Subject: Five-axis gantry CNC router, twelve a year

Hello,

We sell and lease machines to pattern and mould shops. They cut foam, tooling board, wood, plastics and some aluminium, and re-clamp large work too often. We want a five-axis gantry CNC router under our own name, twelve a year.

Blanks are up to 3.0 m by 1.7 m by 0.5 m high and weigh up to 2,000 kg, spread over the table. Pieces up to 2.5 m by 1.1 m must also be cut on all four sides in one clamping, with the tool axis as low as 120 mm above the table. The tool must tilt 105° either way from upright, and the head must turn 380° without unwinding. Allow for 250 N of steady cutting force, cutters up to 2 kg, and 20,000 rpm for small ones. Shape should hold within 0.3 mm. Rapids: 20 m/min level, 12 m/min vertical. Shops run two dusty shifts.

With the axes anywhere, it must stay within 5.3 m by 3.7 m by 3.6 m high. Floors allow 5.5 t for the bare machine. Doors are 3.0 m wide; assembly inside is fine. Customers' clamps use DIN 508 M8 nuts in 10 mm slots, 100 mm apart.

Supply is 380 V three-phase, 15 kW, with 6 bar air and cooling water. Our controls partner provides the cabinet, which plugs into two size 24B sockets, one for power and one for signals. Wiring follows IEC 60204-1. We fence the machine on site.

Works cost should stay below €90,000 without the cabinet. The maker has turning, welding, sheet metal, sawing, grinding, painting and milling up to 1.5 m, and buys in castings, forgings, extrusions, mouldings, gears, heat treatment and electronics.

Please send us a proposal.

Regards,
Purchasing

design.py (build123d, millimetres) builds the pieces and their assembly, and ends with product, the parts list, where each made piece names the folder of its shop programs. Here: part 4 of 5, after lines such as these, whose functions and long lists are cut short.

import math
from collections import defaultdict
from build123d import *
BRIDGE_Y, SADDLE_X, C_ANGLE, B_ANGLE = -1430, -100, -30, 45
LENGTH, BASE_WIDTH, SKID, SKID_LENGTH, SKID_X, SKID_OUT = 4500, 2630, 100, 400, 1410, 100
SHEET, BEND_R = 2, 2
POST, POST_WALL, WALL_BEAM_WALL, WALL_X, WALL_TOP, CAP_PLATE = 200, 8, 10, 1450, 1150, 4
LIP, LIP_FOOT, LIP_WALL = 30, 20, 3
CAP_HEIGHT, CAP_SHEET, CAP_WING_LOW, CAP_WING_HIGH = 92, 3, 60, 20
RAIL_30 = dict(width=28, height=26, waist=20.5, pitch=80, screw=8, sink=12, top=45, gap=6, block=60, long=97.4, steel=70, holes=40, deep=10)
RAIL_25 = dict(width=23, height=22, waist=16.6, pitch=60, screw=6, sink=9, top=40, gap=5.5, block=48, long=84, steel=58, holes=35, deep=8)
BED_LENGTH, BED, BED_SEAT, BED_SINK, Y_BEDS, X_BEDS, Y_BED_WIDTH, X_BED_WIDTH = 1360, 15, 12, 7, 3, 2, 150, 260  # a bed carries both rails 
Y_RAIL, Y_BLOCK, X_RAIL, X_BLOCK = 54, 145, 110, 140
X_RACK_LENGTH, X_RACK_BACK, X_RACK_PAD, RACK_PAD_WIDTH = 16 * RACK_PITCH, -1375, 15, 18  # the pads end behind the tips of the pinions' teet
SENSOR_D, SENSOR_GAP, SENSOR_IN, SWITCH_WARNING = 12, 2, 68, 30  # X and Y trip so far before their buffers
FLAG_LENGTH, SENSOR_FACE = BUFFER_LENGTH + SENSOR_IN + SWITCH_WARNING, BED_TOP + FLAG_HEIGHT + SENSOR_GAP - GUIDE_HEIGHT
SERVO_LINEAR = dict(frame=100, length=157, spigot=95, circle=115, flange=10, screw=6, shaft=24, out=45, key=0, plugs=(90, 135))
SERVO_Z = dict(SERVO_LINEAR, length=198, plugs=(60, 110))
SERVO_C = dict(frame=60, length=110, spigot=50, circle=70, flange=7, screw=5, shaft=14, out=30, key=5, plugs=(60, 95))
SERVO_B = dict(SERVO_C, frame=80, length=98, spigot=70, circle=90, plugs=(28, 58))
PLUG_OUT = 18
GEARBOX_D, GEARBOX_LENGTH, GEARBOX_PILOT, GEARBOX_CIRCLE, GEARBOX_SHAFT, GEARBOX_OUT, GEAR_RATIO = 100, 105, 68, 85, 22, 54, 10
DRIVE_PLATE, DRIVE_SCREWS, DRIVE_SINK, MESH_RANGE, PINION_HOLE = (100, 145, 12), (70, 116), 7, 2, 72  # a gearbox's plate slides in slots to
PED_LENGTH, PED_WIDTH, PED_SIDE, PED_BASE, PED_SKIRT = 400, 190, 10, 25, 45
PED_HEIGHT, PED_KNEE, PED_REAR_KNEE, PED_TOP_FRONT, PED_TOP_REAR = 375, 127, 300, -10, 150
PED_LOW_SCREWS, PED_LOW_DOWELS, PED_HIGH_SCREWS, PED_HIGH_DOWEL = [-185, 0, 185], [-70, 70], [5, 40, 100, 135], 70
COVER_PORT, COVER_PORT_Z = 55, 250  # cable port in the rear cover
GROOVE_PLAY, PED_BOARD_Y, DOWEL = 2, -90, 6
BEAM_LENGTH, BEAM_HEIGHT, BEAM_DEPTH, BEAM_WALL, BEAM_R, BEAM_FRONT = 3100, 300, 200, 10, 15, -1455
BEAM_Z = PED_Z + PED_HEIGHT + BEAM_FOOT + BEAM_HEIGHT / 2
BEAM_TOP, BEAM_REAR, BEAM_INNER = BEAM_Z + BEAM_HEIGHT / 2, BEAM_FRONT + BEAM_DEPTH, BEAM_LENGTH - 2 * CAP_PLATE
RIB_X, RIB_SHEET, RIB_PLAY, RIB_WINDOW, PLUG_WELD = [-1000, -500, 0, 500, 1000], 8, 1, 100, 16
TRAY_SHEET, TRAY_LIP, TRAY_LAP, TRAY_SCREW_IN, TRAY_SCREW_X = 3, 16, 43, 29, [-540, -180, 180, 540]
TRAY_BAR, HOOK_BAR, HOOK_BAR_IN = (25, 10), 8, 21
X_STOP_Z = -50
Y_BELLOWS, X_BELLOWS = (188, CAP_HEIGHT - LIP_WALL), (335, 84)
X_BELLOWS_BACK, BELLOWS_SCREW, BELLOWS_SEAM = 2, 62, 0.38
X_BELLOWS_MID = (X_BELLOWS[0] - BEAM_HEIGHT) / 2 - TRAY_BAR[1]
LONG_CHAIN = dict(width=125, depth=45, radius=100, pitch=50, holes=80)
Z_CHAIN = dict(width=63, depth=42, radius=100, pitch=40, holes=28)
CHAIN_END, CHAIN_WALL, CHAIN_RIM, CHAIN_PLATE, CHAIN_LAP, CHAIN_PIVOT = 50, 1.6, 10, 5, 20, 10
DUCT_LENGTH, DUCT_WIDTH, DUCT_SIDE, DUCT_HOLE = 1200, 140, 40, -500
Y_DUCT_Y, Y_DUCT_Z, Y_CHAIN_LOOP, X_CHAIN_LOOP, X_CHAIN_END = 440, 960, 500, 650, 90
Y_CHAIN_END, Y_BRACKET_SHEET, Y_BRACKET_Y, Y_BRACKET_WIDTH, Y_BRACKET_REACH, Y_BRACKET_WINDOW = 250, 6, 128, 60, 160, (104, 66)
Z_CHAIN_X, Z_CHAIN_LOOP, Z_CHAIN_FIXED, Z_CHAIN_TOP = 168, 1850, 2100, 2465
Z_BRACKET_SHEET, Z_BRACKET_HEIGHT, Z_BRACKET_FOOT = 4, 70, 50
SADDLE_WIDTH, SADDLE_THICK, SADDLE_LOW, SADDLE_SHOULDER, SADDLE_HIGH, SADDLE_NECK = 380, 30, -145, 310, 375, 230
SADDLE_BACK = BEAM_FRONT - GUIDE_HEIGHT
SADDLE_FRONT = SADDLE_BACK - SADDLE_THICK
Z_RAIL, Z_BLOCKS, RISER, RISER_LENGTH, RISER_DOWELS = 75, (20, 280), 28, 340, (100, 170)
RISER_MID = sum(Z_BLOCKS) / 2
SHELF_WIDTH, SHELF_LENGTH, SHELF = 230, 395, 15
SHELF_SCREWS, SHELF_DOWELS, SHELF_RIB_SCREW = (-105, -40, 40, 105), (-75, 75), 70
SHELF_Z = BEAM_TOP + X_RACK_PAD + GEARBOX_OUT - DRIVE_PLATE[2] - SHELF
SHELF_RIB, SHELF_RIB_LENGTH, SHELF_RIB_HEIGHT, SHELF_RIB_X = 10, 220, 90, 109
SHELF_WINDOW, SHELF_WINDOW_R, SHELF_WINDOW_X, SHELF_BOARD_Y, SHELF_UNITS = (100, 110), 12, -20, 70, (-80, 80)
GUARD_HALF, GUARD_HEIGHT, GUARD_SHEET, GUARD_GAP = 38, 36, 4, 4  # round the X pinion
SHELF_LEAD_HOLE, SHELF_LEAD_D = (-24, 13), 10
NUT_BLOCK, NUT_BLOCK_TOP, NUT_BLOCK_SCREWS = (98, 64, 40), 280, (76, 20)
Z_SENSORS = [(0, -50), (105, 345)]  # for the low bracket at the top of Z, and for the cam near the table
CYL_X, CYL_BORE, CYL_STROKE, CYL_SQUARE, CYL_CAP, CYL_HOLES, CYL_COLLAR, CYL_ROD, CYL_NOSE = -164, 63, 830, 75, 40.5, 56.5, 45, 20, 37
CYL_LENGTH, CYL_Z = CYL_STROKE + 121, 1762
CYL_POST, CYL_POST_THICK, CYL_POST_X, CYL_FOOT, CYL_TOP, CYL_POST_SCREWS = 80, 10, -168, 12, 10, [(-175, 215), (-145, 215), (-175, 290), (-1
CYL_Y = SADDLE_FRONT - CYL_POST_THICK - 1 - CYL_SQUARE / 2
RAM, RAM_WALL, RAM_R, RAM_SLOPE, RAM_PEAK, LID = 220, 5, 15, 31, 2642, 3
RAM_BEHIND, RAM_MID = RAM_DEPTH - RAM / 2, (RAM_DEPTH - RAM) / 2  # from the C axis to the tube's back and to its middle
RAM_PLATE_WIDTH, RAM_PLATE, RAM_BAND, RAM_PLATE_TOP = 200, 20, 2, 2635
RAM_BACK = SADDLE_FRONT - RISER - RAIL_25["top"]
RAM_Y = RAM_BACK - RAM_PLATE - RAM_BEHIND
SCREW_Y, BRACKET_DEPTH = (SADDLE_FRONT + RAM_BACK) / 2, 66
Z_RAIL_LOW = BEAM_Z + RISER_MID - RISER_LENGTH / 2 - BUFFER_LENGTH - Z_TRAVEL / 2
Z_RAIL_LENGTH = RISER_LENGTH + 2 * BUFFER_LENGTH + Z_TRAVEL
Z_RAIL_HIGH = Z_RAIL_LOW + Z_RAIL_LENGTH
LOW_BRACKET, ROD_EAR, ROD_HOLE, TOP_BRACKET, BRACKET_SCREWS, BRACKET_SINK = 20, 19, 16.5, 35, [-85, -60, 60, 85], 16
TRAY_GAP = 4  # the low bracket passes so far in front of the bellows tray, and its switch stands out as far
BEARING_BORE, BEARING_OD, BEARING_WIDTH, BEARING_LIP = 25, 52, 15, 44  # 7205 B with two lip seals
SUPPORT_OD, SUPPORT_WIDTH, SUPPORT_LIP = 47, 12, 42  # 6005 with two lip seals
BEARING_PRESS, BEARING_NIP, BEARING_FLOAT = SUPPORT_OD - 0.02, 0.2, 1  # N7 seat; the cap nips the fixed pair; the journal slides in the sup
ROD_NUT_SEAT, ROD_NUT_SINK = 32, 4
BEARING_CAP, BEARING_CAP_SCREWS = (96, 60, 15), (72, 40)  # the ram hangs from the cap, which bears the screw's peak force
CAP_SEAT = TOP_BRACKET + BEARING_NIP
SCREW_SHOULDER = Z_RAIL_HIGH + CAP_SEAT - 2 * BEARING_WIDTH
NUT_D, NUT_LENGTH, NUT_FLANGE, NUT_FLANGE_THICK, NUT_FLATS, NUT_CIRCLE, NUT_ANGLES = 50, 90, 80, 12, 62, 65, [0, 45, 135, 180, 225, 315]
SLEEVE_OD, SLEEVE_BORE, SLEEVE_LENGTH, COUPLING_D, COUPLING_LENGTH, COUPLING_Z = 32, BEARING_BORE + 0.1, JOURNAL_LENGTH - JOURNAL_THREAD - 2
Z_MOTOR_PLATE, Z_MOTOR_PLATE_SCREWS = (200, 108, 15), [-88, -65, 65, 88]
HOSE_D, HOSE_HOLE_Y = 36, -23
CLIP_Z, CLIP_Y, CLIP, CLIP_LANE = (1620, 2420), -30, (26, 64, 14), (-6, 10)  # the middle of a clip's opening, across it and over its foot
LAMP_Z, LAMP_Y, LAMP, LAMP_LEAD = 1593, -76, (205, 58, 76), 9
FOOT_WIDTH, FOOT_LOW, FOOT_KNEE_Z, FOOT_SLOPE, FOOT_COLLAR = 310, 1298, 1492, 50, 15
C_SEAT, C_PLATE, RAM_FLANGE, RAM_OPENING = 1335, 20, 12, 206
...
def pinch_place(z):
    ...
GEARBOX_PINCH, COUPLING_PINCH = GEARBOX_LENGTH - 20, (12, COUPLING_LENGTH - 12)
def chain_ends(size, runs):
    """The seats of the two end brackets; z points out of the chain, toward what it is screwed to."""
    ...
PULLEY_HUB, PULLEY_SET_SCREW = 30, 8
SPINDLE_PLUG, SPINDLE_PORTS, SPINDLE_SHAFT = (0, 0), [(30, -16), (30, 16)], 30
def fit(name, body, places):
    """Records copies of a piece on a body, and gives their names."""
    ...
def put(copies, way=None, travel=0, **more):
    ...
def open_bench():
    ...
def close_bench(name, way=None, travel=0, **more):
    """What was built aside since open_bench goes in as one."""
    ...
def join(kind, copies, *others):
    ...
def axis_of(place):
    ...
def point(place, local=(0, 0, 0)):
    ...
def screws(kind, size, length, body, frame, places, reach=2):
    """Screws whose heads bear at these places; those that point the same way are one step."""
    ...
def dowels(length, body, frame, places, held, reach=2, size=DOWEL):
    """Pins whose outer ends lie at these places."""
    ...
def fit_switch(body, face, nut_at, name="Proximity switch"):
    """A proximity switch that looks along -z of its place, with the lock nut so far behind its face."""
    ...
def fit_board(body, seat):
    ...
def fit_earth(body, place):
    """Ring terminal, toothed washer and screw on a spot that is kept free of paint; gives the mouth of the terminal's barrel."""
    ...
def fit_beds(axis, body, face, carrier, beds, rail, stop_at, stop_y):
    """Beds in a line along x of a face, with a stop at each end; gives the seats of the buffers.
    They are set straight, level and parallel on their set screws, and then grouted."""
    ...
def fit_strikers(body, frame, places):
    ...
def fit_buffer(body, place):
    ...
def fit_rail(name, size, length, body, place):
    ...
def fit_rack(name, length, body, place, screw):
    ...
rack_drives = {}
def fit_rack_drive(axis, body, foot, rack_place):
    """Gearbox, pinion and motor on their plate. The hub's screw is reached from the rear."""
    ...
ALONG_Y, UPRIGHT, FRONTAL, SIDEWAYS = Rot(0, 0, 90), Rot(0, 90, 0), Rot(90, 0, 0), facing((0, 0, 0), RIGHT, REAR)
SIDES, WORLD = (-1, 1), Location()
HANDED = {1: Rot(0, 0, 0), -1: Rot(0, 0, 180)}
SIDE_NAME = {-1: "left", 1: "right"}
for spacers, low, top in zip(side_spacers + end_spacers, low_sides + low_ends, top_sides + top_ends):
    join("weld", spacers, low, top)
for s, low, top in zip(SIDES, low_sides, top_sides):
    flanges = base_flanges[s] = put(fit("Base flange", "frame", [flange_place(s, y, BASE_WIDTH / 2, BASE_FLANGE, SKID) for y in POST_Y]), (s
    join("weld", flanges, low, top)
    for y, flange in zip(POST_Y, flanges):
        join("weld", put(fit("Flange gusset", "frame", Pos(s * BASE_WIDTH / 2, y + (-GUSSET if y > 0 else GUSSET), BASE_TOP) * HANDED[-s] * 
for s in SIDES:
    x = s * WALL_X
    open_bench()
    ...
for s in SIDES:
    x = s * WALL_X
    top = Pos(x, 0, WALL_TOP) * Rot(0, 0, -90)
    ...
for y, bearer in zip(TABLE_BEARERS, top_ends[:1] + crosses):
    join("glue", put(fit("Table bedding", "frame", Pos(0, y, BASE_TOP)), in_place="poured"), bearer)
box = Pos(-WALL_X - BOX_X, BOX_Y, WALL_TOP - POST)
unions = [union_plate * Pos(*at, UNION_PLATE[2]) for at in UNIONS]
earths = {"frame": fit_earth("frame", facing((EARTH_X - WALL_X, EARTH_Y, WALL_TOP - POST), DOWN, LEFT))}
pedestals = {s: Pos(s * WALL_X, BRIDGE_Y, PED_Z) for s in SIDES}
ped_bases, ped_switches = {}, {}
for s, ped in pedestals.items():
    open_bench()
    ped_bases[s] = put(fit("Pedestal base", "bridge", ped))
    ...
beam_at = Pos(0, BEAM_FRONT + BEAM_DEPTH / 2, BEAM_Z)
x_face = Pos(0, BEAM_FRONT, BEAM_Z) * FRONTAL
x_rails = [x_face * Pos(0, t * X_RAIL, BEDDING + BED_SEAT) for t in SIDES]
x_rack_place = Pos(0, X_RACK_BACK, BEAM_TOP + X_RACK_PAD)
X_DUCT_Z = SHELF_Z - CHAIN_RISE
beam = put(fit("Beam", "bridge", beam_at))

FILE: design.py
for x in sorted(RIB_X, key=abs):
    way = -1 if x < 0 else 1
    join("weld", put(fit("Beam rib", "bridge", beam_at * Pos(x, 0, 0) * SIDEWAYS), (way, 0, 0), BEAM_LENGTH / 2 - abs(x) + 10), beam)
beam_feet = put(fit("Beam foot", "bridge", [ped * Pos(0, 0, PED_HEIGHT) for ped in pedestals.values()]), DOWN, 50)
join("weld", beam_feet, beam)
join("weld", put(fit("X rack pad", "bridge", x_rack_place * Pos(0, 0, -X_RACK_PAD)), UP, 30), beam)
join("weld", put(fit("Hook bar", "bridge", Pos(0, BEAM_FRONT + HOOK_BAR_IN, BEAM_TOP)), UP, 30), beam)
join("weld", put(fit("Tray bar", "bridge", Pos(0, BEAM_FRONT + TRAY_SCREW_IN, BEAM_TOP - BEAM_HEIGHT)), FRONT, 80), beam)
end_plates = [Pos(t * (BEAM_LENGTH - CAP_PLATE) / 2, BEAM_FRONT, BEAM_Z) * SIDEWAYS for t in SIDES]
for t, plate in zip(SIDES, end_plates):
    join("weld", put(fit("Beam end plate", "bridge", plate), (t, 0, 0), 30), beam)
    join("weld", put(fit("Chain duct", "bridge", Pos(t * DUCT_LENGTH / 2, X_CHAIN_Y, X_DUCT_Z)), REAR, 160), beam)
seats = fit_beds("X", "bridge", x_face, beam, X_BEDS, X_RAIL, X_STOP_AT, X_STOP_Z)
for x in TRAY_X:
    tray = Pos(x, BEAM_FRONT, BEAM_TOP - BEAM_HEIGHT - TRAY_BAR[1] - TRAY_SHEET)
    put(fit("Bellows tray", "bridge", tray), FRONT, 80)
    screws("Button", 6, 12, "bridge", tray, spots([(dx, TRAY_SCREW_IN) for dx in TRAY_SCREW_X], 0, DOWN))
close_bench("beam", UP, 60)

for (s, ped), foot in zip(pedestals.items(), beam_feet):
    for t in SIDES:
        screws("Cap", 8, 20, "bridge", ped, [facing((t * PED_WIDTH / 2, y, PED_HIGH_Z), (t, 0, 0)) for y in PED_HIGH_SCREWS])
        dowels(20, "bridge", ped, [facing((t * PED_WIDTH / 2, PED_HIGH_DOWEL, PED_HIGH_Z), (t, 0, 0))], foot, 300)
for rail in x_rails:
    fit_rail("X rail", RAIL_30, X_BEDS * BED_LENGTH, "bridge", rail)
x_rack = fit_rack("X rack", X_RACK_LENGTH, "bridge", x_rack_place, 30)
x_buffers = [fit_buffer("bridge", seat) for seat in seats]
earths["bridge"] = fit_earth("bridge", beam_at * facing((BEAM_EARTH[0], BEAM_DEPTH / 2, BEAM_EARTH[1]), REAR, UP))
for dx in (X_BLOCK, -X_BLOCK):
    run = X_BEDS * BED_LENGTH / 2 + 55 + SADDLE_X + dx
    put(fit("X block", "saddle", [Pos(SADDLE_X + dx, 0, 0) * rail for rail in x_rails]), path=[[-run, 0, 0], [0, -100, 0]])
covers = {}
for s, ped in pedestals.items():
    for name, edge, way in (("Front cover", FRONT_EDGE, FRONT), ("Rear cover", REAR_EDGE, REAR)):
        covers[s, way] = put(fit(name, "bridge", ped), way, 220)
        screws("Button", 5, 10, "bridge", ped, cover_places(edge, (-COVER_SCREW_X, COVER_SCREW_X), SHEET))
    join("snap", put(fit("Pedestal grommet", "bridge", ped * facing((0, PED_LENGTH / 2 + SHEET, COVER_PORT_Z), REAR)), REAR, 20), covers[s, REAR])

# ---- Ram with its screw, and the saddle behind it, built on the bench
ram = Pos(SADDLE_X, RAM_Y, 0)
screw_line = Pos(SADDLE_X, SCREW_Y, 0)
saddle_at = Pos(SADDLE_X, SADDLE_BACK, BEAM_Z) * FRONTAL
shelf_at = Pos(SADDLE_X, SADDLE_BACK, SHELF_Z)
lid_at = ram * Pos(0, RAM_MID, RAM_MID_TOP) * Rot(RAM_SLOPE, 0, 0)
open_bench()
ram_plate = put(fit("Ram plate", "ram", Pos(SADDLE_X, RAM_BACK, Z_RAIL_LOW + Z_RAIL_LENGTH / 2) * FRONTAL))
ram_tube = put(fit("Ram tube", "ram", ram * Pos(0, 0, RAM_LOW)), FRONT, 50)
ram_flange = put(fit("Ram flange", "ram", ram * Pos(0, 0, RAM_LOW - RAM_FLANGE)), DOWN, 100)
ram_lid = put(fit("Ram lid", "ram", lid_at), axis_of(lid_at), 50)
z_bracket_at = ram * Pos(RAM / 2, Z_BRACKET_Y, Z_BRACKET_Z)
join("weld", [ram_plate, ram_flange, ram_lid, put(fit("Z chain bracket", "ram", z_bracket_at), RIGHT, 30)], ram_tube)
for t in SIDES:
    fit_rail("Z rail", RAIL_25, Z_RAIL_LENGTH, "ram", facing((SADDLE_X + t * Z_RAIL, RAM_BACK, Z_RAIL_LOW + Z_RAIL_LENGTH / 2), REAR, UP))
for y in Z_BLOCKS:
    put(fit("Z block", "saddle", [facing((SADDLE_X + t * Z_RAIL, RAM_BACK, BEAM_Z + y), REAR, UP) for t in SIDES]), UP, RAM_PLATE_TOP - BEAM_Z - y + 50)

open_bench()
nut_at = screw_line * Pos(0, 0, BEAM_Z + NUT_BLOCK_TOP)
ball_screw, ball_nut = put([fit("Ball screw", "Z screw", screw_line * Pos(0, 0, SCREW_SHOULDER)), fit("Ball nut", "saddle", nut_at)])
put(fit("Nut block", "saddle", nut_at), DOWN, BEAM_Z + NUT_BLOCK_TOP - RAM_PLATE_LOW + 10)
screws("Cap", 8, 25, "saddle", nut_at, spots(NUT_HOLES, NUT_FLANGE_THICK))
top_at, low_at = screw_line * Pos(0, 0, Z_RAIL_HIGH), screw_line * Pos(0, 0, RAM_PLATE_LOW)
top_bracket = put(fit("Top bracket", "ram", top_at), UP, 120)
for k in range(2):
    seat = screw_line * Pos(0, 0, SCREW_SHOULDER + k * BEARING_WIDTH)
    put([fit("Fixed bearing inner ring", "Z screw", seat), fit("Fixed bearing outer ring", "ram", seat)], UP, 110)
put(fit("Bearing cap", "ram", top_at * Pos(0, 0, CAP_SEAT)), UP, 80)
screws("Cap", 6, 25, "ram", top_at, spots(grid(*BEARING_CAP_SCREWS), CAP_SEAT + BEARING_CAP[2]))
put(fit("Bearing sleeve", "Z screw", top_at * Pos(0, 0, CAP_SEAT)), UP, 80)
put(fit("Screw lock nut", "Z screw", top_at * Pos(0, 0, CAP_SEAT + SLEEVE_LENGTH)), UP, 60)  # drawn tight here on the bench, by a hook spanner
seat = screw_line * Pos(0, 0, Z_RAIL_LOW - SUPPORT_WIDTH)
_, outer = put([fit("Support bearing inner ring", "Z screw", seat), fit("Support bearing outer ring", "ram", seat)], DOWN, 30)
put(fit("Circlip", "Z screw", seat * Pos(0, 0, -BEARING_FLOAT - 1.25)), DOWN, 10)
join("snap", "Circlip-1", ball_screw)
low_bracket = put(fit("Low bracket", "ram", low_at), DOWN, 30)
join("press", outer, low_bracket)
close_bench("ball screw", REAR, 80)
screws("Cap", 8, 60, "ram", top_at, bracket_screws(TOP_BRACKET, -BRACKET_SINK))
screws("Cap", 8, 60, "ram", low_at, bracket_screws(LOW_BRACKET, -BRACKET_SINK))
cam_at = top_at * Pos(RAM_PLATE_WIDTH / 2, 0) * SIDEWAYS
put(fit("Z cam", "ram", cam_at), RIGHT, 20)
screws("Cap", 5, 20, "ram", cam_at, spots(Z_CAM_SCREWS, Z_CAM[1]))
coupling = put(fit("Coupling", "Z screw", screw_line * Pos(0, 0, COUPLING_Z)), UP, 90)
z_plate_at = screw_line * Pos(0, 0, RAM_PLATE_TOP)
put(fit("Z motor plate", "ram", z_plate_at), UP, 30)
screws("Cap", 8, 30, "ram", z_plate_at, spots([(x, BRACKET_FACE - RAM_PLATE / 2) for x in Z_MOTOR_PLATE_SCREWS], Z_MOTOR_PLATE[2]))
z_motor_at = z_plate_at * Pos(0, 0, Z_MOTOR_PLATE[2])
z_motor = put([fit("Z servo", "ram", z_motor_at), fit("Z servo rotor", "Z screw", z_motor_at)], UP, 60)
screws("Cap", 6, 20, "ram", z_motor_at, spots(ring(SERVO_Z["circle"], 4, 45), SERVO_Z["flange"]))
screws("Cap", 5, 16, "Z screw", screw_line * Pos(0, 0, COUPLING_Z), [pinch_place(z) for z in COUPLING_PINCH], RAM / 2)
join("clamp", coupling, ball_screw, z_motor[1])

z_buffers = {-1: [], 1: []}
for t in SIDES:
    riser_at = saddle_at * Pos(t * Z_RAIL, RISER_MID, SADDLE_THICK)
    open_bench()
    riser = put(fit("Riser", "saddle", riser_at))
    for end in SIDES:
        z_buffers[end].append(fit_buffer("saddle", riser_at * facing((0, end * RISER_LENGTH / 2, RISER / 2), (0, end, 0))))
    dowels(20, "saddle", riser_at, spots([(0, y - RISER_MID) for y in RISER_DOWELS], -10, DOWN), riser)
    close_bench(f"{SIDE_NAME[t]} riser", REAR, 50)
open_bench()
saddle = put(fit("Saddle", "saddle", saddle_at))
fit_strikers("saddle", saddle_at, SADDLE_STRIKERS)
open_bench()
shelf = put(fit("Motor shelf", "saddle", shelf_at))
ribs = put(fit("Shelf rib", "saddle", [shelf_at * Pos(t * SHELF_RIB_X, 0, SHELF) * SIDEWAYS for t in SIDES]), UP, 30)
join("weld", [*ribs, put(fit("Pinion guard", "saddle", shelf_at * Pos(*SHELF_PINION)), DOWN, 30)], shelf)
dowels(20, "saddle", shelf_at, [facing((x, -10, SHELF / 2), FRONT) for x in SHELF_DOWELS], shelf)
close_bench("shelf", REAR, 30)  # screwed on, so that no weld warps the seats of the blocks
screws("Cap", 8, 40, "saddle", saddle_at, spots(SHELF_HOLES, SADDLE_THICK - BLOCK_SINK))
screws("Cap", 6, 30, "saddle", saddle_at, spots(SHELF_RIB_HOLES, SADDLE_THICK - BLOCK_SINK))
close_bench("saddle", REAR, 40)
screws("Cap", 6, 65, "saddle", saddle_at, spots(Z_BLOCK_SCREWS, 0, DOWN))
screws("Cap", 8, 40, "saddle", saddle_at, spots(NUT_BLOCK_HOLES, 0, DOWN))
z_switches = [fit_switch("saddle", saddle_at * facing((*at, face), DOWN), face, "Short switch") for at, face in zip(Z_SENSORS, (SADDLE_THICK + TRAY_GAP, SADDLE_THICK))]
fit_rack_drive("X", "saddle", shelf_at * Pos(*SHELF_PINION, SHELF), x_rack_place)
rack_drives["X"].update(rack=x_rack, joint="X", sense=-1)
close_bench("slide", path=[[0, 0, GUARD_HEIGHT - 1], [0, -500, 0]])
screws("Cap", 8, 30, "saddle", saddle_at, spots(X_BLOCK_SCREWS, SADDLE_THICK - BLOCK_SINK))
x_switches = [fit_switch("saddle", saddle_at * Pos(x, y, SENSOR_FACE), SADDLE_THICK - SENSOR_FACE) for x, y in X_SENSORS]
earths["saddle"] = fit_earth("saddle", shelf_at * Pos(*SHELF_EARTH, SHELF) * HANDED[-1])
hood_at = shelf_at * Pos(0, SHELF_BOARD_Y, SHELF)
fit_board("saddle", hood_at)
put(fit("Board hood", "saddle", hood_at), UP, 200)
screws("Button", 5, 10, "saddle", hood_at, spots([(-HOOD_SCREW, 0), (HOOD_SCREW, 0)], SHEET))
shelf_units = [shelf_at * Pos(x, SHELF_PINION[1], SHELF) for x in SHELF_UNITS]
put([fit("Air regulator", "saddle", shelf_units[0]), fit("Lubricator", "saddle", shelf_units[1])], UP, 300)
screws("Button", 5, 10, "saddle", shelf_at, spots(SHELF_UNIT_SCREWS, SHELF + SHEET))

# ---- Balance cylinder: its barrel stands on the saddle, and its rod pulls the ram up
cylinder_at = Pos(SADDLE_X + CYL_X, CYL_Y, CYL_Z)
elbow_at = cylinder_at * facing((-CYL_SQUARE / 2, 0, CYL_CAP / 2), LEFT, DOWN) * Rot(0, 0, 45)
open_bench()
cylinder_post = put(fit("Cylinder post", "saddle", Pos(SADDLE_X + CYL_POST_X, SADDLE_FRONT, CYL_Z - CYL_FOOT) * FRONTAL))
join("weld", put(fit("Cylinder foot", "saddle", cylinder_at * Pos(0, 0, -CYL_FOOT)), FRONT, 30), cylinder_post)
put([fit("Cylinder barrel", "saddle", cylinder_at), fit("Cylinder rod", "ram", Pos(SADDLE_X + CYL_X, CYL_Y, Z_RAIL_LOW))], UP, 1000)
screws("Cap", 8, 25, "saddle", cylinder_at, spots(grid(CYL_HOLES, CYL_HOLES), -CYL_FOOT, DOWN))
put(fit("Cylinder top", "saddle", cylinder_at * Pos(0, 0, CYL_LENGTH)), UP, 30)
screws("Cap", 8, 20, "saddle", cylinder_at, spots(grid(CYL_HOLES, CYL_HOLES), CYL_LENGTH + CYL_TOP))
screws("Cap", 5, 20, "saddle", cylinder_at, spots(CYL_TOP_SCREWS, CYL_LENGTH + CYL_TOP))
put([fit("Air elbow", "saddle", elbow_at), fit("Silencer", "saddle", cylinder_at * facing((-CYL_SQUARE / 2, 0, CYL_LENGTH - CYL_CAP / 2), LEFT))], LEFT, 15)
close_bench("cylinder", path=[[0, 0, 40], [0, -350, 0]])
screws("Cap", 8, 40, "saddle", saddle_at, spots(CYL_POST_SCREWS, 0, DOWN))
put(fit("Rod nut", "ram", facing((SADDLE_X + CYL_X, CYL_Y, RAM_PLATE_LOW + ROD_NUT_SINK), DOWN)), DOWN, 25)

# ---- C and B share reducer, pulleys and belt pitch
rotary_drives = {}


def fit_reducer(axis, fixed, moving, seat, turned_to):
    housing, output, shaft = put([fit("Reducer housing", fixed, seat), fit("Reducer output", moving, turned_to), fit("Reducer input", f"{axis} input", seat)], axis_of(seat), 60)
    screws("Cap", 5, 20, fixed, seat, spots(ring(WAVE["circle"], WAVE_SCREWS), WAVE["flange"]))
    rotary_drives[axis] = dict(on=fixed, at=point(seat), axis=axis_of(seat), output=output, shaft=shaft)
    return seat * Pos(0, 0, -WAVE["end_z"]) * Rot(180, 0, 0)


def fit_belt_drive(axis, fixed, servo, pulley_at, screw_length, motor_at, way):
    pulley = put(fit("Input pulley", f"{axis} input", pulley_at), axis_of(pulley_at), 30)
    screws("Cap", 4, screw_length, f"{axis} input", pulley_at, spots(ring(WAVE["end_circle"], 6), PULLEY_FACE))
    open_bench()
    plate_at = motor_at * Pos(0, 0, -MOTOR_PLATE)
    put(fit(f"{axis} motor plate", fixed, plate_at * Pos(-C_MOTOR, C_MOTOR) if axis == "C" else plate_at))
    motor = motor_at * Rot(0, 0, 90 if axis == "C" else 0)
    case, rotor = put([fit(f"{axis} servo", fixed, motor), fit(f"{axis} servo rotor", f"{axis} rotor", motor)], axis_of(motor), 40)
    screws("Cap", 5, 12, fixed, motor, spots(ring(servo["circle"], 4, 45), servo["flange"]))
    driver = put(fit("Motor pulley", f"{axis} rotor", motor), axis_of(motor * Rot(180, 0, 0)), 35)
    screws("Set", 4, 8, f"{axis} rotor", motor, [facing((PULLEY_HUB / 2, 0, -PULLEY_SET_SCREW - 0.5), RIGHT)])
    close_bench(f"{axis} motor", way, 140)
    middle = (pulley_at * Pos(0, 0, PULLEY_FACE / 2)).position
    belt_at = facing(middle, axis_of(motor), (motor * Pos(0, 0, -BELT_FROM_MOTOR)).position - middle)
    belt = put(fit(f"{axis} belt", fixed, belt_at), in_place="wound")  # an endless belt that is slipped over its pulleys, and tensioned in the motor plate's slots
    rotary_drives[axis].update(pulley=pulley, driver=driver, belt=belt, case=case, rotor=rotor, motor=motor)


c_plate_at = ram * Pos(0, 0, C_SEAT)
head = ram * Pos(0, 0, HEAD_TOP) * Rot(0, 0, C_ANGLE)
COUPLER_ANGLES = {"spindle": 0, "B 0": 130, "B 1": 230}
couplers = {name: head * Pos(*polar(COUPLER_AT, angle), COUPLER_Z) for name, angle in COUPLER_ANGLES.items()}
put(fit("Lead coupler", "head", list(couplers.values())), DOWN, COUPLER_Z)
open_bench()
c_plate = put(fit("C plate", "ram", c_plate_at))
c_end = fit_reducer("C", "ram", "head", c_plate_at * Rot(180, 0, 0), c_plate_at * Rot(0, 0, C_ANGLE) * Rot(180, 0, 0))
ring_at = c_plate_at * Pos(0, 0, -SHOULDER_SCREW["length"]) * Rot(0, 0, RING_MIDDLE)
open_bench()
stop_ring = put(fit("Stop ring", "stop ring", ring_at))
[dog] = dowels(C_DOG, "stop ring", ring_at, spots([(RING_R, 0)], RING - C_DOG, DOWN), stop_ring, size=C_PIN)
close_bench("stop ring", DOWN, 40)
ring_screws = put(fit("Shoulder screw", "ram", [c_plate_at * place for place in spots(RING_SCREWS, 0, DOWN)]), DOWN, 30)
C_SWITCH_DROP = WAVE["face"] + (HUB_TOP - C_PIN) / 2 - SENSOR_GAP
c_switch = fit_switch("ram", c_plate_at * Pos(*C_SENSOR, -C_SWITCH_DROP), C_SWITCH_DROP + C_PLATE)
earths["ram"] = fit_earth("ram", c_plate_at * Pos(*RAM_EARTH, C_PLATE))
put(fit("C standoff", "ram", [c_plate_at * Pos(x, y, C_PLATE) for x, y in C_POSTS]), UP, 20)
fit_belt_drive("C", "ram", SERVO_C, c_end, 20, c_plate_at * Pos(C_MOTOR, -C_MOTOR, C_BELT + BELT_FROM_MOTOR), UP)
screws("Cap", 5, 60, "ram", c_plate_at, spots(C_POSTS, C_BELT + BELT_FROM_MOTOR))
open_bench()
c_hub = put(fit("C hub", "head", head))
join("glue", put(fit("Cable tube", "head", head), UP, 70), c_hub)  # retaining compound
[c_pin] = dowels(C_FLAG, "head", head, [facing((*polar(C_FLAG_IN + C_FLAG, C_FLAG_ANGLE), HUB_HEIGHT - HUB_TOP / 2), C_FLAG_WAY)], c_hub, size=C_PIN)
dowels(16, "head", head, spots([polar(OUTPUT_DOWEL[0], -OUTPUT_DOWEL[1])], HUB_HEIGHT + OUTPUT_DOWEL_OUT), c_hub)
dowels(20, "head", head, spots([HUB_DOWEL], -10, DOWN), c_hub)
close_bench("C hub", DOWN, 170)
screws("Cap", 5, 25, "head", head, spots(ring(WAVE["out_circle"], WAVE_SCREWS), HUB_HEIGHT - HUB_TOP, DOWN))
put(fit("Tram spacer", "ram", [c_plate_at * Pos(x, y, C_PLATE) for x, y in C_PLATE_SCREWS]), UP, 20)
close_bench("C drive", DOWN, 250)
screws("Cap", 10, 35, "ram", c_plate_at, spots(C_PLATE_SCREWS, 0, DOWN))
dowels(35, "ram", c_plate_at, spots(C_PLATE_DOWELS, 0, DOWN), c_plate)
join("snap", put(fit("Ram grommet", "ram", ram * facing((RAM_PORT_X, -RAM / 2, RAM_BOARD_Z), FRONT)), FRONT, 20), ram_tube)
ram_board = fit_board("ram", ram * Pos(0, -RAM / 2, RAM_BOARD_Z) * FRONTAL)

# ---- Head
arm = head * facing((ARM_FACE, 0, -B_DROP), RIGHT, REAR)
tilted = arm * Rot(0, 0, -B_ANGLE)
spindle_at = tilted * facing((0, 0, SPINDLE_X - ARM_FACE), REAR, UP)
B_WAY, B_OUTWARD = axis_of(arm), axis_of(arm * Rot(180, 0, 0))
open_bench()
arm_plate = put(fit("Arm plate", "head", arm))
dowels(20, "head", arm, [facing((x, ARM_HEIGHT + 10, -ARM_THICK / 2), REAR) for x in ARM_DOWELS], arm_plate)
dowels(B_PIN_LENGTH, "head", arm, spots(B_STOPS, B_PIN_OUT), arm_plate, size=B_PIN)
put(fit("Arm knee", "head", [arm * facing((t * ARM_RIB_Y, ARM_HEIGHT, 0), RIGHT, UP) for t in SIDES]), B_WAY, 30)
screws("Cap", 6, 30, "head", arm, spots(KNEE_HOLES, RIB_SINK - ARM_THICK, DOWN))
put(fit("Arm rib", "head", [arm * facing((t * ARM_RIB_Y, 0, -ARM_THICK), RIGHT, DOWN) for t in SIDES]), B_OUTWARD, 30)
screws("Cap", 6, 30, "head", arm, spots(RIB_HOLES, -RIB_SINK))
b_end = fit_reducer("B", "head", "clamp", arm * Pos(0, 0, -WAVE_SINK), tilted * Pos(0, 0, -WAVE_SINK))
b_switch = fit_switch("head", arm * facing((*B_SENSOR, 0), DOWN), ARM_THICK)
put(fit("B standoff", "head", [arm * facing((x, y, -ARM_THICK), DOWN) for x, y in grid(*B_POSTS, 0, B_CENTRES)]), B_OUTWARD, 20)
open_bench()
pulley_spacer = put(fit("Pulley spacer", "B input", b_end))
inner, outer = put([fit(f"Steady bearing {part} ring", body, b_end * Pos(0, 0, B_BEARING_AT)) for part, body in (("inner", "B input"), ("outer", "head"))], B_OUTWARD, 20)
join("press", inner, pulley_spacer)
close_bench("pulley spacer", B_OUTWARD, 100)
steady_at = arm * facing((0, 0, -ARM_THICK - ARM_RIB_STEP), DOWN, RIGHT)
join("glue", put(fit("Bearing steady", "head", steady_at), B_OUTWARD, 60), outer)  # retaining compound
screws("Cap", 6, 25, "head", steady_at, spots(STEADY_SCREWS, STEADY[2]))
fit_belt_drive("B", "head", SERVO_B, b_end * Pos(0, 0, B_SPACER), 20 + B_SPACER, arm * Pos(0, B_CENTRES, B_MOTOR_FACE - ARM_FACE), B_OUTWARD)
screws("Cap", 5, 100, "head", arm, spots(grid(*B_POSTS, 0, B_CENTRES), B_MOTOR_FACE - ARM_FACE - MOTOR_PLATE, DOWN))
open_bench()
put(fit("Head plate", "head", head))
earths["head"] = fit_earth("head", head * facing((*HEAD_EARTH, -HEAD_PLATE), DOWN, LEFT))
arm_clip = head * facing((*ARM_CLIP, -HEAD_PLATE), DOWN, REAR)
put(fit("Cable clip", "head", arm_clip), DOWN, 30)
screws("Cap", 5, 12, "head", arm_clip, spots([(0, CLIP_SCREW)], 5))
close_bench("head plate", UP, 50)
screws("Cap", 10, 30, "head", head, spots([(ARM_MID, y) for y in ARM_SCREWS], -ARM_SINK))
screws("Cap", 6, 25, "head", head, spots(HEAD_RIB_SCREWS, -RIB_TOP_SINK))
close_bench("arm", DOWN, 100)
screws("Cap", 8, 25, "head", head, spots(ring(HUB_CIRCLE, 6, 15), HEAD_SINK - HEAD_PLATE, DOWN), 450)
head_clip = head * facing((*HEAD_CLIP, -HEAD_PLATE), DOWN, LEFT)
put(fit("Cable clip", "head", head_clip), DOWN, 30)
screws("Cap", 5, 12, "head", head_clip, spots([(0, CLIP_SCREW)], 5))
arm_cover_at = head * Pos(ARM_OUTER, 0, -B_DROP)
put(fit("Arm cover", "head", arm_cover_at), B_OUTWARD, 170)
screws("Button", 5, 10, "head", head, [facing((ARM_MID, t * (ARM_WIDTH / 2 + SHEET), z - B_DROP), (0, t, 0)) for t in SIDES for z in ARM_COVER_SCREWS])

clamp_at = tilted * Pos(0, 0, CLAMP_FACE - ARM_FACE)
open_bench()
clamp_back = put(fit("Clamp back", "clamp", clamp_at))
cheeks = put(fit("Clamp cheek", "clamp", [spindle_at * Pos(0, 0, z) for z in CHEEK_AT]), B_WAY, 30)
screws("Cap", 6, 20, "clamp", clamp_at, spots(CHEEK_SCREWS, CHEEK_SINK, DOWN))
dowels(20, "clamp", clamp_at, spots(CHEEK_DOWELS, 0, DOWN), clamp_back)
dowels(16, "clamp", clamp_at, spots([polar(*OUTPUT_DOWEL)], -OUTPUT_DOWEL_OUT, DOWN), clamp_back)
dowels(B_PIN_LENGTH, "clamp", clamp_at, spots([(0, -B_PIN_R)], -B_PIN_OUT, DOWN), clamp_back, size=B_PIN)
close_bench("clamp", B_WAY, 60)
screws("Cap", 5, 12, "clamp", clamp_at, spots(ring(WAVE["out_circle"], WAVE_SCREWS), CLAMP_BACK - CLAMP_SINK))
NOSE_WAY = axis_of(spindle_at * Rot(180, 0, 0))
spindle = [fit("Spindle", "clamp", spindle_at), fit("Spindle shaft", "spindle", spindle_at), fit("Spindle cap", "clamp", spindle_at), fit("Spindle plug", "clamp", spindle_at * Pos(*SPINDLE_PLUG, SPINDLE_REAR))]
put(spindle, NOSE_WAY, 290)
join("clamp", cheeks, spindle[0])
screws("Cap", 5, 30, "clamp", spindle_at, [facing((PINCH_SEAT, PINCH_AT, z + CHEEK / 2), RIGHT) for z in CHEEK_AT])
collet_at = spindle_at * Pos(0, 0, COLLET_AT)
collet = put(fit("Collet", "spindle", collet_at), NOSE_WAY, 35)
put(fit("Collet nut", "spindle", collet_at), NOSE_WAY, 30)
join("clamp", put(fit("Cutter", "spindle", collet_at), NOSE_WAY, 40), collet)

# ---- Covers, chains and fittings
put(fit("Foot cover", "ram", ram * Pos(0, 0, FOOT_LOW)), FRONT, 340)
screws("Button", 5, 10, "ram", c_plate_at, [facing((t * FOOT_WIDTH / 2, y, C_PLATE / 2), (t, 0, 0)) for t in SIDES for y in FOOT_SCREW_Y])
for z in CLIP_Z:
    clip = ram * facing((-RAM / 2, CLIP_Y, z), LEFT, UP)
    put(fit("Cable clip", "ram", clip), LEFT, 30)
    screws("Cap", 5, 10, "ram", clip, spots([(0, CLIP_SCREW)], 5))
put(fit("Cable clip", "bridge", [beam_at * clip for clip in BEAM_CLIPS]), REAR, 30)
screws("Cap", 5, 12, "bridge", beam_at, [clip * Pos(0, CLIP_SCREW, 5) for clip in BEAM_CLIPS])
lamp_at = ram * facing((RAM / 2, LAMP_Y, LAMP_Z), RIGHT, UP)
put(fit("Lamp guard", "ram", lamp_at), RIGHT, 30)
screws("Cap", 5, 10, "ram", lamp_at, spots([(x, 0) for x in LAMP_SCREWS], 5), LAMP[0])
put(fit("Lamp", "ram", lamp_at), RIGHT, LAMP[0])

slings = []
y_chain_at = Pos(Y_CHAIN_X, Y_CHAIN_LOOP, Y_DUCT_Z + SHEET + LONG_CHAIN["depth"] / 2) * SIDEWAYS
x_chain_at = Pos(X_CHAIN_LOOP, X_CHAIN_Y, X_DUCT_Z + SHEET + LONG_CHAIN["depth"] / 2) * FRONTAL
z_chain_at = facing((SADDLE_X + Z_CHAIN_X, Z_CHAIN_REAR, Z_CHAIN_LOOP), LEFT, DOWN)
Y_CHAIN_RUNS = (Y_CHAIN_LOOP - Y_DUCT_Y - DUCT_HOLE, Y_CHAIN_LOOP - BRIDGE_Y - Y_CHAIN_END)
X_CHAIN_RUNS = (X_CHAIN_LOOP - DUCT_LENGTH / 2 - DUCT_HOLE, X_CHAIN_LOOP - SADDLE_X - X_CHAIN_END)
Z_CHAIN_RUNS = (Z_CHAIN_FIXED - Z_CHAIN_LOOP, Z_CHAIN_TOP - Z_CHAIN_LOOP)
for name, fixed, moving, place, size, runs, ends, way_out in (
    ("Y chain", "frame", "bridge", y_chain_at, LONG_CHAIN, Y_CHAIN_RUNS, [(SHEET, "Button", 8), (Y_BRACKET_SHEET, "Button", 12)], [[0, 100, 0], [0, 0, 400]]),
    ("X chain", "bridge", "saddle", x_chain_at, LONG_CHAIN, X_CHAIN_RUNS, [(SHEET, "Button", 8), (SHELF, "Cap", 20)], [[100, 0, 0], [0, 0, 400]]),
    ("Z chain", "saddle", "ram", z_chain_at, Z_CHAIN, Z_CHAIN_RUNS, [(SADDLE_THICK, "Cap", 35), (Z_BRACKET_SHEET, "Button", 10)], [[250, 0, 0]]),
):
    seats = [place * seat for seat in chain_ends(size, runs)]
    open_bench()
    chain = put(fit(name, fixed, place))
    join("snap", put([fit(f"{name} end", body, seat) for body, seat in zip((fixed, moving), seats)], -place.x_axis.direction, 30), chain)
    close_bench(name, path=way_out)
    slings.append([chain, fixed, moving])  # a chain of stiff links that rolls up between its brackets
    for body, seat, (grip, kind, length) in zip((fixed, moving), seats, ends):
        screws(kind, 5, length, body, seat, spots([(0, t * size["holes"] / 2) for t in SIDES], grip))

Y_BELLOWS_LENGTH = {t: LENGTH / 2 - CAP_SHEET - PED_LENGTH / 2 - SHEET - t * BRIDGE_Y for t in SIDES}
X_BELLOWS_LENGTH = {t: BEAM_INNER / 2 - SADDLE_WIDTH / 2 - t * SADDLE_X for t in SIDES}

def fit_bellows(name, fixed, moving, place, height, way, grip, carriage):
    """Screwed to its end plate; the other end goes with the carriage."""
    cover = put(fit(name, fixed, place), way, 110)
    screws("Button", 4, 8, fixed, place, spots([(t * BELLOWS_SCREW, height - BELLOWS_BAND / 2) for t in SIDES], -grip, DOWN))
    join("glue", cover, carriage)  # hook-and-loop tape that is stuck to both, and peels apart for service
    slings.append([cover, fixed, moving])


for t, name in zip(SIDES, ("Front bellows", "Rear bellows")):
    for s in SIDES:
        fit_bellows(name, "frame", "bridge", facing((s * WALL_X, t * (LENGTH / 2 - CAP_SHEET), WALL_TOP + LIP_WALL), (0, -t, 0), (t, 0, 0)), Y_BELLOWS[1], UP, CAP_SHEET, covers[s, (0, t, 0)])
for t in SIDES:
    place = facing((t * BEAM_INNER / 2, BEAM_FRONT - X_BELLOWS_BACK, BEAM_Z + X_BELLOWS_MID), (-t, 0, 0), (0, 0, -t))
    fit_bellows(f"{SIDE_NAME[t].title()} bellows", "bridge", "saddle", place, X_BELLOWS[1], UP, CAP_PLATE, saddle)


# ======== Cables and hoses

def mark(body, frame, at, way):
    return [body, point(frame, at), [round(v, 3) for v in ((frame * Pos(*way)).position - frame.position).normalized()]]


def bent(body, frame, corners, radius):
    """Points along straight runs with bends of this radius between them."""
    line = [Vector(p) for p in corners]
    ways = [(b - a).normalized() for a, b in zip(line, line[1:])]
    marks = [(line[0], ways[0])]
    for corner, a, b in zip(line[1:], ways, ways[1:]):
        reach = radius * math.tan(math.radians(a.get_angle(b) / 2))
        marks += [(corner - a * reach, a), (corner + (b - a).normalized() * radius * (1 / math.cos(math.radians(a.get_angle(b) / 2)) - 1), a + b), (corner + b * reach, b)]
    marks.append((line[-1], ways[-1]))
    return [mark(body, frame, p, w) for k, (p, w) in enumerate(marks) if k == 0 or (p - marks[k - 1][0]).length > 1]


def gate_place(at, way, across):
    """A gate is a bundle's centre, its way, and the direction in which its lanes lie side by side."""
    way, across = Vector(way).normalized(), Vector(across)
    return facing(at, way, across - way * across.dot(way))


def along(body, frame, gates, lane):
    """One lane of a bundle."""
    return [mark(body, frame, (gate_place(*gate) * Pos(*lane)).position, gate[1]) for gate in gates]


def hanging(before, frame, points, after):
    """Joins two runs by a free loop through these points, each on its body."""
    line = [Vector(before[-1][1]), *[Vector(point(frame, at)) for _, at in points], Vector(after[0][1])]
    return before + [mark(body, WORLD, b, (b - a).normalized() + (c - b).normalized()) for (body, _), a, b, c in zip(points, line, line[1:], line[2:])] + after


def in_chain(fixed, moving, place, size, runs, lane):
    radius = size["radius"]
    loop = [((*Vector(0, radius) + Vector(polar(radius, a - 90)),), (*polar(1, a), 0), UP) for a in range(0, 181, 45)]
    start, end = (-runs[0] - CHAIN_END / 2, 0, 0), (-runs[1] - CHAIN_END / 2, 2 * radius, 0)
    return along(fixed, place, [(start, RIGHT, UP), *loop], lane) + along(moving, place, [(end, LEFT, UP)], lane)


def lane(index, count, pitch, layer):
    return (index % count - (count - 1) / 2) * pitch, (index // count - 1) * layer


def to_plug(body, motor, size, which):
    return [mark(body, motor, (0, size["frame"] / 2 + PLUG_OUT, size["plugs"][which]), FRONT)]


def lay(diameter, through, finish="black rubber"):
    cables.append({"d": diameter, "finish": finish, "through": through})


cables, BLUE, GREEN_YELLOW = [], "#1c8fd6 plastic", "#8fb51e plastic"
POWER, SMALL_POWER, ENCODER, TRUNK, LEAD, SPINDLE_CABLE, WATER, AIR, THIN_AIR, CONDUIT, EARTH = 10, 7, 6, 6, 4, 11, 9, 10, 6, 30, 5
LONG_LINES = ["Y left 0", "Y right 0", "X 0", "Z 0", "C 0", "B 0", "spindle", "left trunk", "right trunk", "shelf trunk", "ram trunk", "air", "water 0", "water 1", "Y left 1", "Y right 1", "X 1", "Z 1", "C 1", "B 1", "earth"]
Z_LINES = ["C 0", "B 0", "ram trunk", "Z 0", "C 1", "spindle", "B 1", "Z 1", "water 0", "water 1", "earth"]
CONDUIT_LINES = ["C 0", "C 1", "B 0", "B 1", "ram trunk", "spindle"]
Y_END, X_LANE_Z = BRIDGE_Y + Y_CHAIN_END - CHAIN_END / 2, X_DUCT_Z + SHEET + LONG_CHAIN["depth"] / 2
Y_LANE_Z = Y_DUCT_Z + SHEET + LONG_CHAIN["depth"] / 2
FLUIDS = ["air", "water 0", "water 1"]
ENTRY_LINES = {
    **{f"{axis} 0": POWER for axis in ("Y left", "Y right", "X", "Z")}, "C 0": SMALL_POWER, "B 0": SMALL_POWER, "spindle": SPINDLE_CABLE, "earth": EARTH, "frame earth": EARTH,
    **{name: TRUNK for name in LONG_LINES if name.endswith("trunk")}, **{f"{axis} 1": ENCODER for axis in ("Y left", "Y right", "X", "Z", "C", "B")},
}


def long_lane(name):
    """The frame's earth wire leaves the box in the lane that the air takes further on."""
    return lane(LONG_LINES.index("air" if name == "frame earth" else name), 7, 15, 12)


def entry_hole(name):
    u, v = long_lane(name)
    return -v, u


def out_of_box(name):
    """From the power or the signal socket through the cable entry."""
    x, u = entry_hole(name)
    y, z = SOCKET_Y[name.endswith(("1", "trunk"))] + u * 13 / 15, -ENTRY_DOWN - u
    return bent("frame", box, [(x, y, 12 - BOX[2]), (x, y, z), (x, BOX[1] / 2 + ENTRY[2] + 10, z)], 3.2 * ENTRY_LINES[name])


def to_bridge(name):
    """From its socket or union, along the duct and through the Y chain, then up through the chain's bracket."""
    u, v = place = long_lane(name)
    mouth, top = Y_DUCT_Y - 1.5 * DUCT_LENGTH, Y_LANE_Z + 2 * LONG_CHAIN["radius"]
    if name in FLUIDS:
        x, y, z = point(unions[FLUIDS.index(name)], (0, 0, UNION_HEIGHT))
        start = bent("frame", WORLD, [(x, y, z), (x, y, z + 90), (Y_CHAIN_X + u, y + 120, z + 90), (Y_CHAIN_X + u, y + 260, Y_LANE_Z - v), (Y_CHAIN_X + u, y + 340, Y_LANE_Z - v)], 40)
    else:
        twist = [((Y_CHAIN_X + 40, mouth - 190, Y_DUCT_Z - 65), (-0.6, 1, 0.5), (1, 0, -1)), ((Y_CHAIN_X, mouth - 30, Y_LANE_Z), REAR, RIGHT), ((Y_CHAIN_X, mouth + 60, Y_LANE_Z), REAR, RIGHT)]
        start = out_of_box(name) + along("frame", WORLD, twist, place)
    back = [((Y_CHAIN_X, Y_END - 50, top + 50), UP, RIGHT)]
    return start + in_chain("frame", "bridge", y_chain_at, LONG_CHAIN, Y_CHAIN_RUNS, place) + along("bridge", WORLD, back, place)


def to_pedestal(name, side, x, z):
    """On to the port in a pedestal's rear cover; the right one is reached through the clips under the beam's duct."""
    rear = PED_LENGTH / 2 + 110
    start = Vector(to_bridge(name)[-1][1]) - pedestals[side].position
    over = start + (0, 0, 60)
    if side < 0:
        corners = [start + (0, 0, 10), over, (start.X, rear, over.Z), (x, rear, COVER_PORT_Z + z)]
    else:
        _, wall, lift = (beam_at * BEAM_CLIPS[0] * Pos(0, *CLIP_LANE)).position - pedestals[side].position
        rise = [start + (0, 0, 10), over, (start.X + 2 * z, wall, lift - 100), (start.X + 2 * z, wall, lift - z)]
        corners = rise + [(x, wall, lift - z), (x, rear - z, lift - z), (x, rear - z, COVER_PORT_Z + z)]
    return to_bridge(name) + bent("bridge", pedestals[side], corners + [(x, PED_LENGTH / 2 - 10, COVER_PORT_Z + z)], 36)


def to_saddle(name, start=None):
    """On behind the beam, through the X chain and up through the shelf's window."""
    place = long_lane(name)
    climb = [((Y_CHAIN_X, X_CHAIN_Y, X_LANE_Z - 260), UP, RIGHT), ((Y_CHAIN_X + 20, X_CHAIN_Y, X_LANE_Z - 110), (0.3, 0, 1), (1, -1, 0)), ((Y_CHAIN_X + 200, X_CHAIN_Y, X_LANE_Z), RIGHT, FRONT)]
    window = [((SHELF_WINDOW_X + 28, SHELF_WINDOW_AT[1], -6), (-1, 0, 1), FRONT), ((SHELF_WINDOW_X + 10, SHELF_WINDOW_AT[1], 45), UP, FRONT)]
    return (start or to_bridge(name)) + along("bridge", WORLD, climb, place) + in_chain("bridge", "saddle", x_chain_at, LONG_CHAIN, X_CHAIN_RUNS, place) + along("saddle", shelf_at, window, place)


def to_ram(name, start=None):
    """On over the saddle's shoulder and through the Z chain."""
    place = lane(Z_LINES.index(name), 4, 12, 11)
    down = Z_CHAIN_REAR - SADDLE_BACK
    mouth = Z_CHAIN_FIXED + CHAIN_END - SHELF_Z
    arch = [((Z_CHAIN_X - 50, 290, mouth + 20), (0.7, -0.5, 0.5), FRONT), ((Z_CHAIN_X, down + 110, mouth + 110), FRONT, LEFT), ((Z_CHAIN_X, down, mouth), DOWN, LEFT)]
    return (start or to_saddle(name)) + along("saddle", shelf_at, arch, place) + in_chain("saddle", "ram", z_chain_at, Z_CHAIN, Z_CHAIN_RUNS, place)


ARCH_R, ARCH_Z, ARCH_Y = 96, 2600, RAM_MID + HOSE_HOLE_Y * math.cos(math.radians(RAM_SLOPE))
ARCH = [((ARCH_R + polar(ARCH_R, a)[0], ARCH_Y, ARCH_Z + polar(ARCH_R, a)[1]), (polar(1, a + 90)[0], 0, polar(1, a + 90)[1]), REAR) for a in range(0, 181, 45)]
CONDUIT_WAY = [((Z_CHAIN_X + 12, ARCH_Y + 15, Z_CHAIN_TOP + 65), (0.3, -0.3, 1), REAR), *ARCH, ((0, ARCH_Y, RAM_MID_TOP - 70), DOWN, REAR)]


def into_ram(name):
    """On through the conduit that arches into the ram's lid."""
    return to_ram(name) + along("ram", ram, CONDUIT_WAY, polar(7.5, 60 * CONDUIT_LINES.index(name)))


def through_c(angle):
    """Down the cable tube of the C axis."""
    return [mark("head", head, (*polar(8, angle), CABLE_TUBE_LENGTH), DOWN)]


def past_couplers(angle):
    """A thin lead that hangs beside the couplers; all leads twist in the ram above them."""
    top = COUPLER_Z + COUPLER[1]
    return [mark("ram", head, (*polar(8, angle), top + 130), DOWN), *[mark("head", head, (*polar(COUPLER_AT + 8, angle), z), DOWN) for z in (top, COUPLER_Z + 15)]] + through_c(angle)


def coupled(diameter, name):
    """Lays a cable down to its coupler, and gives the start of the head's lead."""
    lay(diameter, into_ram(name) + [mark("head", couplers[name], (0, 0, COUPLER[1]), DOWN)])
    return [mark("head", couplers[name], (0, 0, 0), DOWN)] + through_c(COUPLER_ANGLES[name])


def to_spindle(port):
    at, height = (SPINDLE_PLUG, 50) if port is None else (SPINDLE_PORTS[port], 22)
    return [mark("clamp", spindle_at, (*at, SPINDLE_REAR + height), DOWN)]


def from_ram_board(x, edge, port):
    """From a plug of the ram's board into the port beside it."""
    level, beyond = BOARD_SPACER + BOARD[2] + 3, edge * (BOARD[1] / 2 + 20)
    frame = ram_board * Pos(0, 0, 3 - level)
    px, py = RAM_PORT_X + port[0], port[1]
    return bent("ram", frame, [(x, edge * BOARD[1] / 2, level), (x, beyond, level), (px, beyond, 24), (px, py, 24), (px, py, -25)], 18 if edge > 0 and x == BOARD_TRUNK else 13)


def reverse(through):
    return [[body, at, [-v + 0 for v in way]] for body, at, way in through[::-1]]


# Supply rails, all from the console, which is left out; they end at the two sockets of the closed box under the left wall:
#   380 V, 3 phases, 32 A (15 kW) behind the main switch and two stop contactors in series: drives and spindle inverter;
#   230 V, 10 A behind the same contactors: C and B drives;  24 V, 10 A: a 2 A fuse for each brake and for each trunk (sensors, lamp).
#   Each drive has its own breaker, and reads its motor's thermal protector through the encoder cable.
#   The console's two-channel stop button makes a stop of category 1: its safety relay has every drive brake at peak torque (X and Y stand
#   within 20 mm, as they do at a limit switch), then takes the torque off, lets the brakes fall in and opens both contactors.
#   A drive that loses its supply shorts its motor through its dynamic brake.
# Y left, Y right, X: 1.5 kW drive (4.7 A, 14 A peak), cable "0" 4 x 1.5 mm2 shielded; encoder input of that drive, cable "1".
# Z: the same drive; cable "0" 4 x 1.5 + 2 x 0.75 mm2 also feeds the brake (24 V, 0.8 A) from the drive's brake relay; encoder, cable "1".
# C, B: 400 W drive (2.8 A, 8.4 A peak, limited to 3.9 A for the reducers' sake), cable "0" 4 x 0.75 mm2, for B with 2 x 0.5 mm2 for its brake (24 V, 0.4 A); encoder, cable "1".
# Spindle: 4 kW inverter (9 A), cable 4 x 1.5 mm2 shielded, with 2 x 0.5 mm2 from the thermistor to the inverter's input.
# Limit and home switches, air pressure switch: each to a plug of the nearest sensor board, and by that board's trunk (8 x 0.34 mm2) to a
#   controller input; the lamp (0.4 A, fuse F2) takes the eighth core of the ram's trunk. The four boards are alike, and their other plugs are spare.
#   Each motor and the spindle has its green-yellow core; a 6 mm2 wire bonds frame, bridge, saddle, ram and head, from screw to screw.
# The first socket carries power, the second signals and encoders; air at 6 bar and cooling water come in by unions outside the box.
# Cables are tied to the combs at each chain's ends.
from_earth = {body: [mark(body, mouth, (0, 0, 0), UP), mark(body, mouth, (0, 0, 15), UP)] for body, mouth in earths.items()}
lay(EARTH, out_of_box("frame earth") + reverse(from_earth["frame"]), GREEN_YELLOW)
x, y, z = earths["bridge"].position
behind_beam = [("bridge", (Y_CHAIN_X + 40, BEAM_REAR + 40, BEAM_Z - 200)), ("bridge", (Y_CHAIN_X + 80, BEAM_REAR + 40, z - 20))]
lay(EARTH, hanging(to_bridge("earth"), WORLD, behind_beam, reverse(from_earth["bridge"])), GREEN_YELLOW)
down = bent("bridge", WORLD, [(x, y, z), (x - 30, y, z), (x - 80, y + 25, z), (x - 80, y + 25, z - 320), (Y_CHAIN_X + 45, X_CHAIN_Y, z - 320), (Y_CHAIN_X + 45, X_CHAIN_Y, z - 280)], 25)
over_shelf = [("saddle", (-60, 335, 85)), ("saddle", (SHELF_EARTH[0], 325, 40))]
lay(EARTH, hanging(to_saddle("earth", down), shelf_at, over_shelf, reverse(from_earth["saddle"])), GREEN_YELLOW)
x, y, z = earths["ram"].position - ram.position
in_foot = [(x, y - 20, z + 220), (x, y - 20, z), (x, y, z)]
off_shelf = bent("saddle", shelf_at, [(SHELF_EARTH[0], SHELF_EARTH[1] + EARTH_LUG[1], SHELF + 4.5), (SHELF_EARTH[0], 310, SHELF + 4.5), (SHELF_EARTH[0], 310, 150), (-30, 305, 190)], 20)
lay(EARTH, to_ram("earth", off_shelf) + along("ram", ram, CONDUIT_WAY, (0, 0)) + bent("ram", ram, in_foot, 16), GREEN_YELLOW)
(u, v), level, end = polar(8, 295), ARM_PORT_Z - B_DROP - 5, (head.inverse() * earths["head"]).position
corners = [(u, v, 0), (u, v, level), (-50, 6, level), (-125, 6, level), (end.X, -25, level), (end.X, -25, end.Z - 2), end]
OVER_COUPLERS = HEAD_TOP + COUPLER_Z + COUPLER[1] + 180
rise = bent("ram", ram, [(x, y, z), (x, y - 20, z), (x, y - 20, OVER_COUPLERS - 50)], 16) + [mark("ram", ram, (x / 2, 15, OVER_COUPLERS), (-1, -0.7, 0))]
lay(EARTH, rise + past_couplers(295) + bent("head", head, corners, 16))  # in a black sleeve
for s in SIDES:
    axis, ped = f"Y {SIDE_NAME[s]}", pedestals[s]
    for k, (diameter, z) in enumerate(((POWER, -10), (ENCODER, 12))):
        lay(diameter, to_pedestal(f"{axis} {k}", s, 10, z) + to_plug("bridge", rack_drives[axis]["motor"], SERVO_LINEAR, k))
    level = PED_BASE + BOARD_SPACER + BOARD[2] + 3
    inside = bent("bridge", ped, [(-12, 175, COVER_PORT_Z), (-12, 150, COVER_PORT_Z), (-50, 110, COVER_PORT_Z - 60), (-50, 60, level), (-50, -20, level), (BOARD_TRUNK, -45, level), (BOARD_TRUNK, PED_BOARD_Y + BOARD[1] / 2, level)], 22)
    lay(TRUNK, to_pedestal(f"{SIDE_NAME[s]} trunk", s, -12, 0) + inside)
    (x, front), (_, rear) = PED_SENSORS
    near, far = BOARD_INPUTS[::-4]
    ways = [(x, front, 75), (near, front - 33, 75), (near, front - 33, level)], [(x, rear, 85), (-70, rear, 85), (-70, 20, level), (-70, -140, level), (far, -140, level)]
    for switch, way in zip(ped_switches[s], ways):
        lay(LEAD, bent("bridge", ped, [switch.position - ped.position, *way, (way[-1][0], PED_BOARD_Y - BOARD[1] / 2, level)], 14))

for k, diameter in enumerate((POWER, ENCODER)):
    height = SHELF + DRIVE_PLATE[2] + GEARBOX_LENGTH + SERVO_LINEAR["plugs"][k]
    lay(diameter, to_saddle(f"X {k}") + bent("saddle", shelf_at, [(0, SHELF_CHAIN_Y - 10, height - 60), (0, SHELF_CHAIN_Y - 10, height), (0, SHELF_PINION[1] + SERVO_LINEAR["frame"] / 2 + PLUG_OUT, height)], 40))
    height, back = SERVO_Z["plugs"][k], SERVO_Z["frame"] / 2 + PLUG_OUT
    rise = bent("ram", z_motor_at, [(0, back + 45 + 12 * k, -10), (0, back + 45 + 12 * k, height), (0, back, height)], 36)
    lay(diameter, hanging(to_ram(f"Z {k}"), z_motor_at, [("ram", (x, y, z + 12 * k)) for x, y, z in ((160, -140, -105), (125, -10, -85), (55, 95, -70))], rise))

level, plug_y, unit_y, front = SHELF + BOARD_SPACER + BOARD[2] + 3, SHELF_BOARD_Y - BOARD[1] / 2, SHELF_PINION[1], -SADDLE_THICK
below = BEAM_Z - SHELF_Z
lay(TRUNK, to_saddle("shelf trunk") + bent("saddle", shelf_at, [(-66, 290, 110), (-66, 275, 165), (-66, 116, 165), (-66, 116, level), (BOARD_TRUNK, 116, level), (BOARD_TRUNK, SHELF_BOARD_Y + BOARD[1] / 2, level)], 19))
for t, switch, plug in zip(SIDES, x_switches, BOARD_INPUTS[1::2]):
    x, y, z = switch.position - shelf_at.position
    over = below + SADDLE_SHOULDER + 22
    lay(LEAD, bent("saddle", shelf_at, [(x, y, z), (x, y - 14, z), (t * 118, y - 14, z + 40), (t * 118, y - 14, over), (t * 118, 22, over), (plug, 22, over), (plug, 22, level), (plug, plug_y, level)], 13))
(_, low_y, low), (x, y, high) = (switch.position - shelf_at.position for switch in z_switches)
hole_x, hole_y = SHELF_LEAD_HOLE
lay(LEAD, bent("saddle", shelf_at, [(0, low_y, low), (0, y + 14, low), (0, y + 14, low + 50), (hole_x, hole_y, low + 110), (hole_x, hole_y, level), (hole_x, plug_y, level)], 12.5))
lay(LEAD, bent("saddle", shelf_at, [(x, y, high), (x, y + 30, high), (0, y + 30, high), (0, y + 30, 115), (0, 22, 80), (0, 22, level), (0, plug_y, level)], 14))
regulator_x, lubricator_x = SHELF_UNITS
lay(LEAD, bent("saddle", shelf_at, [(regulator_x, unit_y - 25, 60), (regulator_x, 125, 60), (regulator_x, 100, 90), (BOARD_INPUTS[4], 100, 90), (BOARD_INPUTS[4], 30, 90), (BOARD_INPUTS[4], 30, level), (BOARD_INPUTS[4], plug_y, level)], 14))

lay(AIR, to_saddle("air") + [mark("saddle", shelf_at, (-55, 300, 95), (-0.6, -0.8, 0)), mark("saddle", shelf_at, (regulator_x, unit_y + 25, 45), FRONT)], BLUE)
loop = [(-165, 140, 60), (-218, 10, 28), (-270, -60, 5), (-300, -110, -55), (-293, -150, -128), (-266, -160, -188), (-230, -130, -203)]
lay(AIR, hanging([mark("saddle", shelf_at, (regulator_x - 22, unit_y, 62), LEFT)], shelf_at, [("saddle", p) for p in loop], [mark("saddle", elbow_at, (20, 0, 18), LEFT)]), BLUE)
lay(THIN_AIR, bent("saddle", shelf_at, [(regulator_x + 14, unit_y + 25, 66), (regulator_x + 14, unit_y + 62, 66), (lubricator_x, unit_y + 62, 66), (lubricator_x, unit_y + 25, 66)], 22), BLUE)
# An oil line runs to each X and Z block and to the ball nut; Y blocks and racks are greased by hand, with the bellows peeled back.
outlets = iter(below + SADDLE_SHOULDER + 20 + 4.5 * k for k in range(9))
OIL_X, x_side, z_side = 123, X_BLOCK - RAIL_30["long"] / 2, Z_RAIL + RAIL_25["block"] / 2
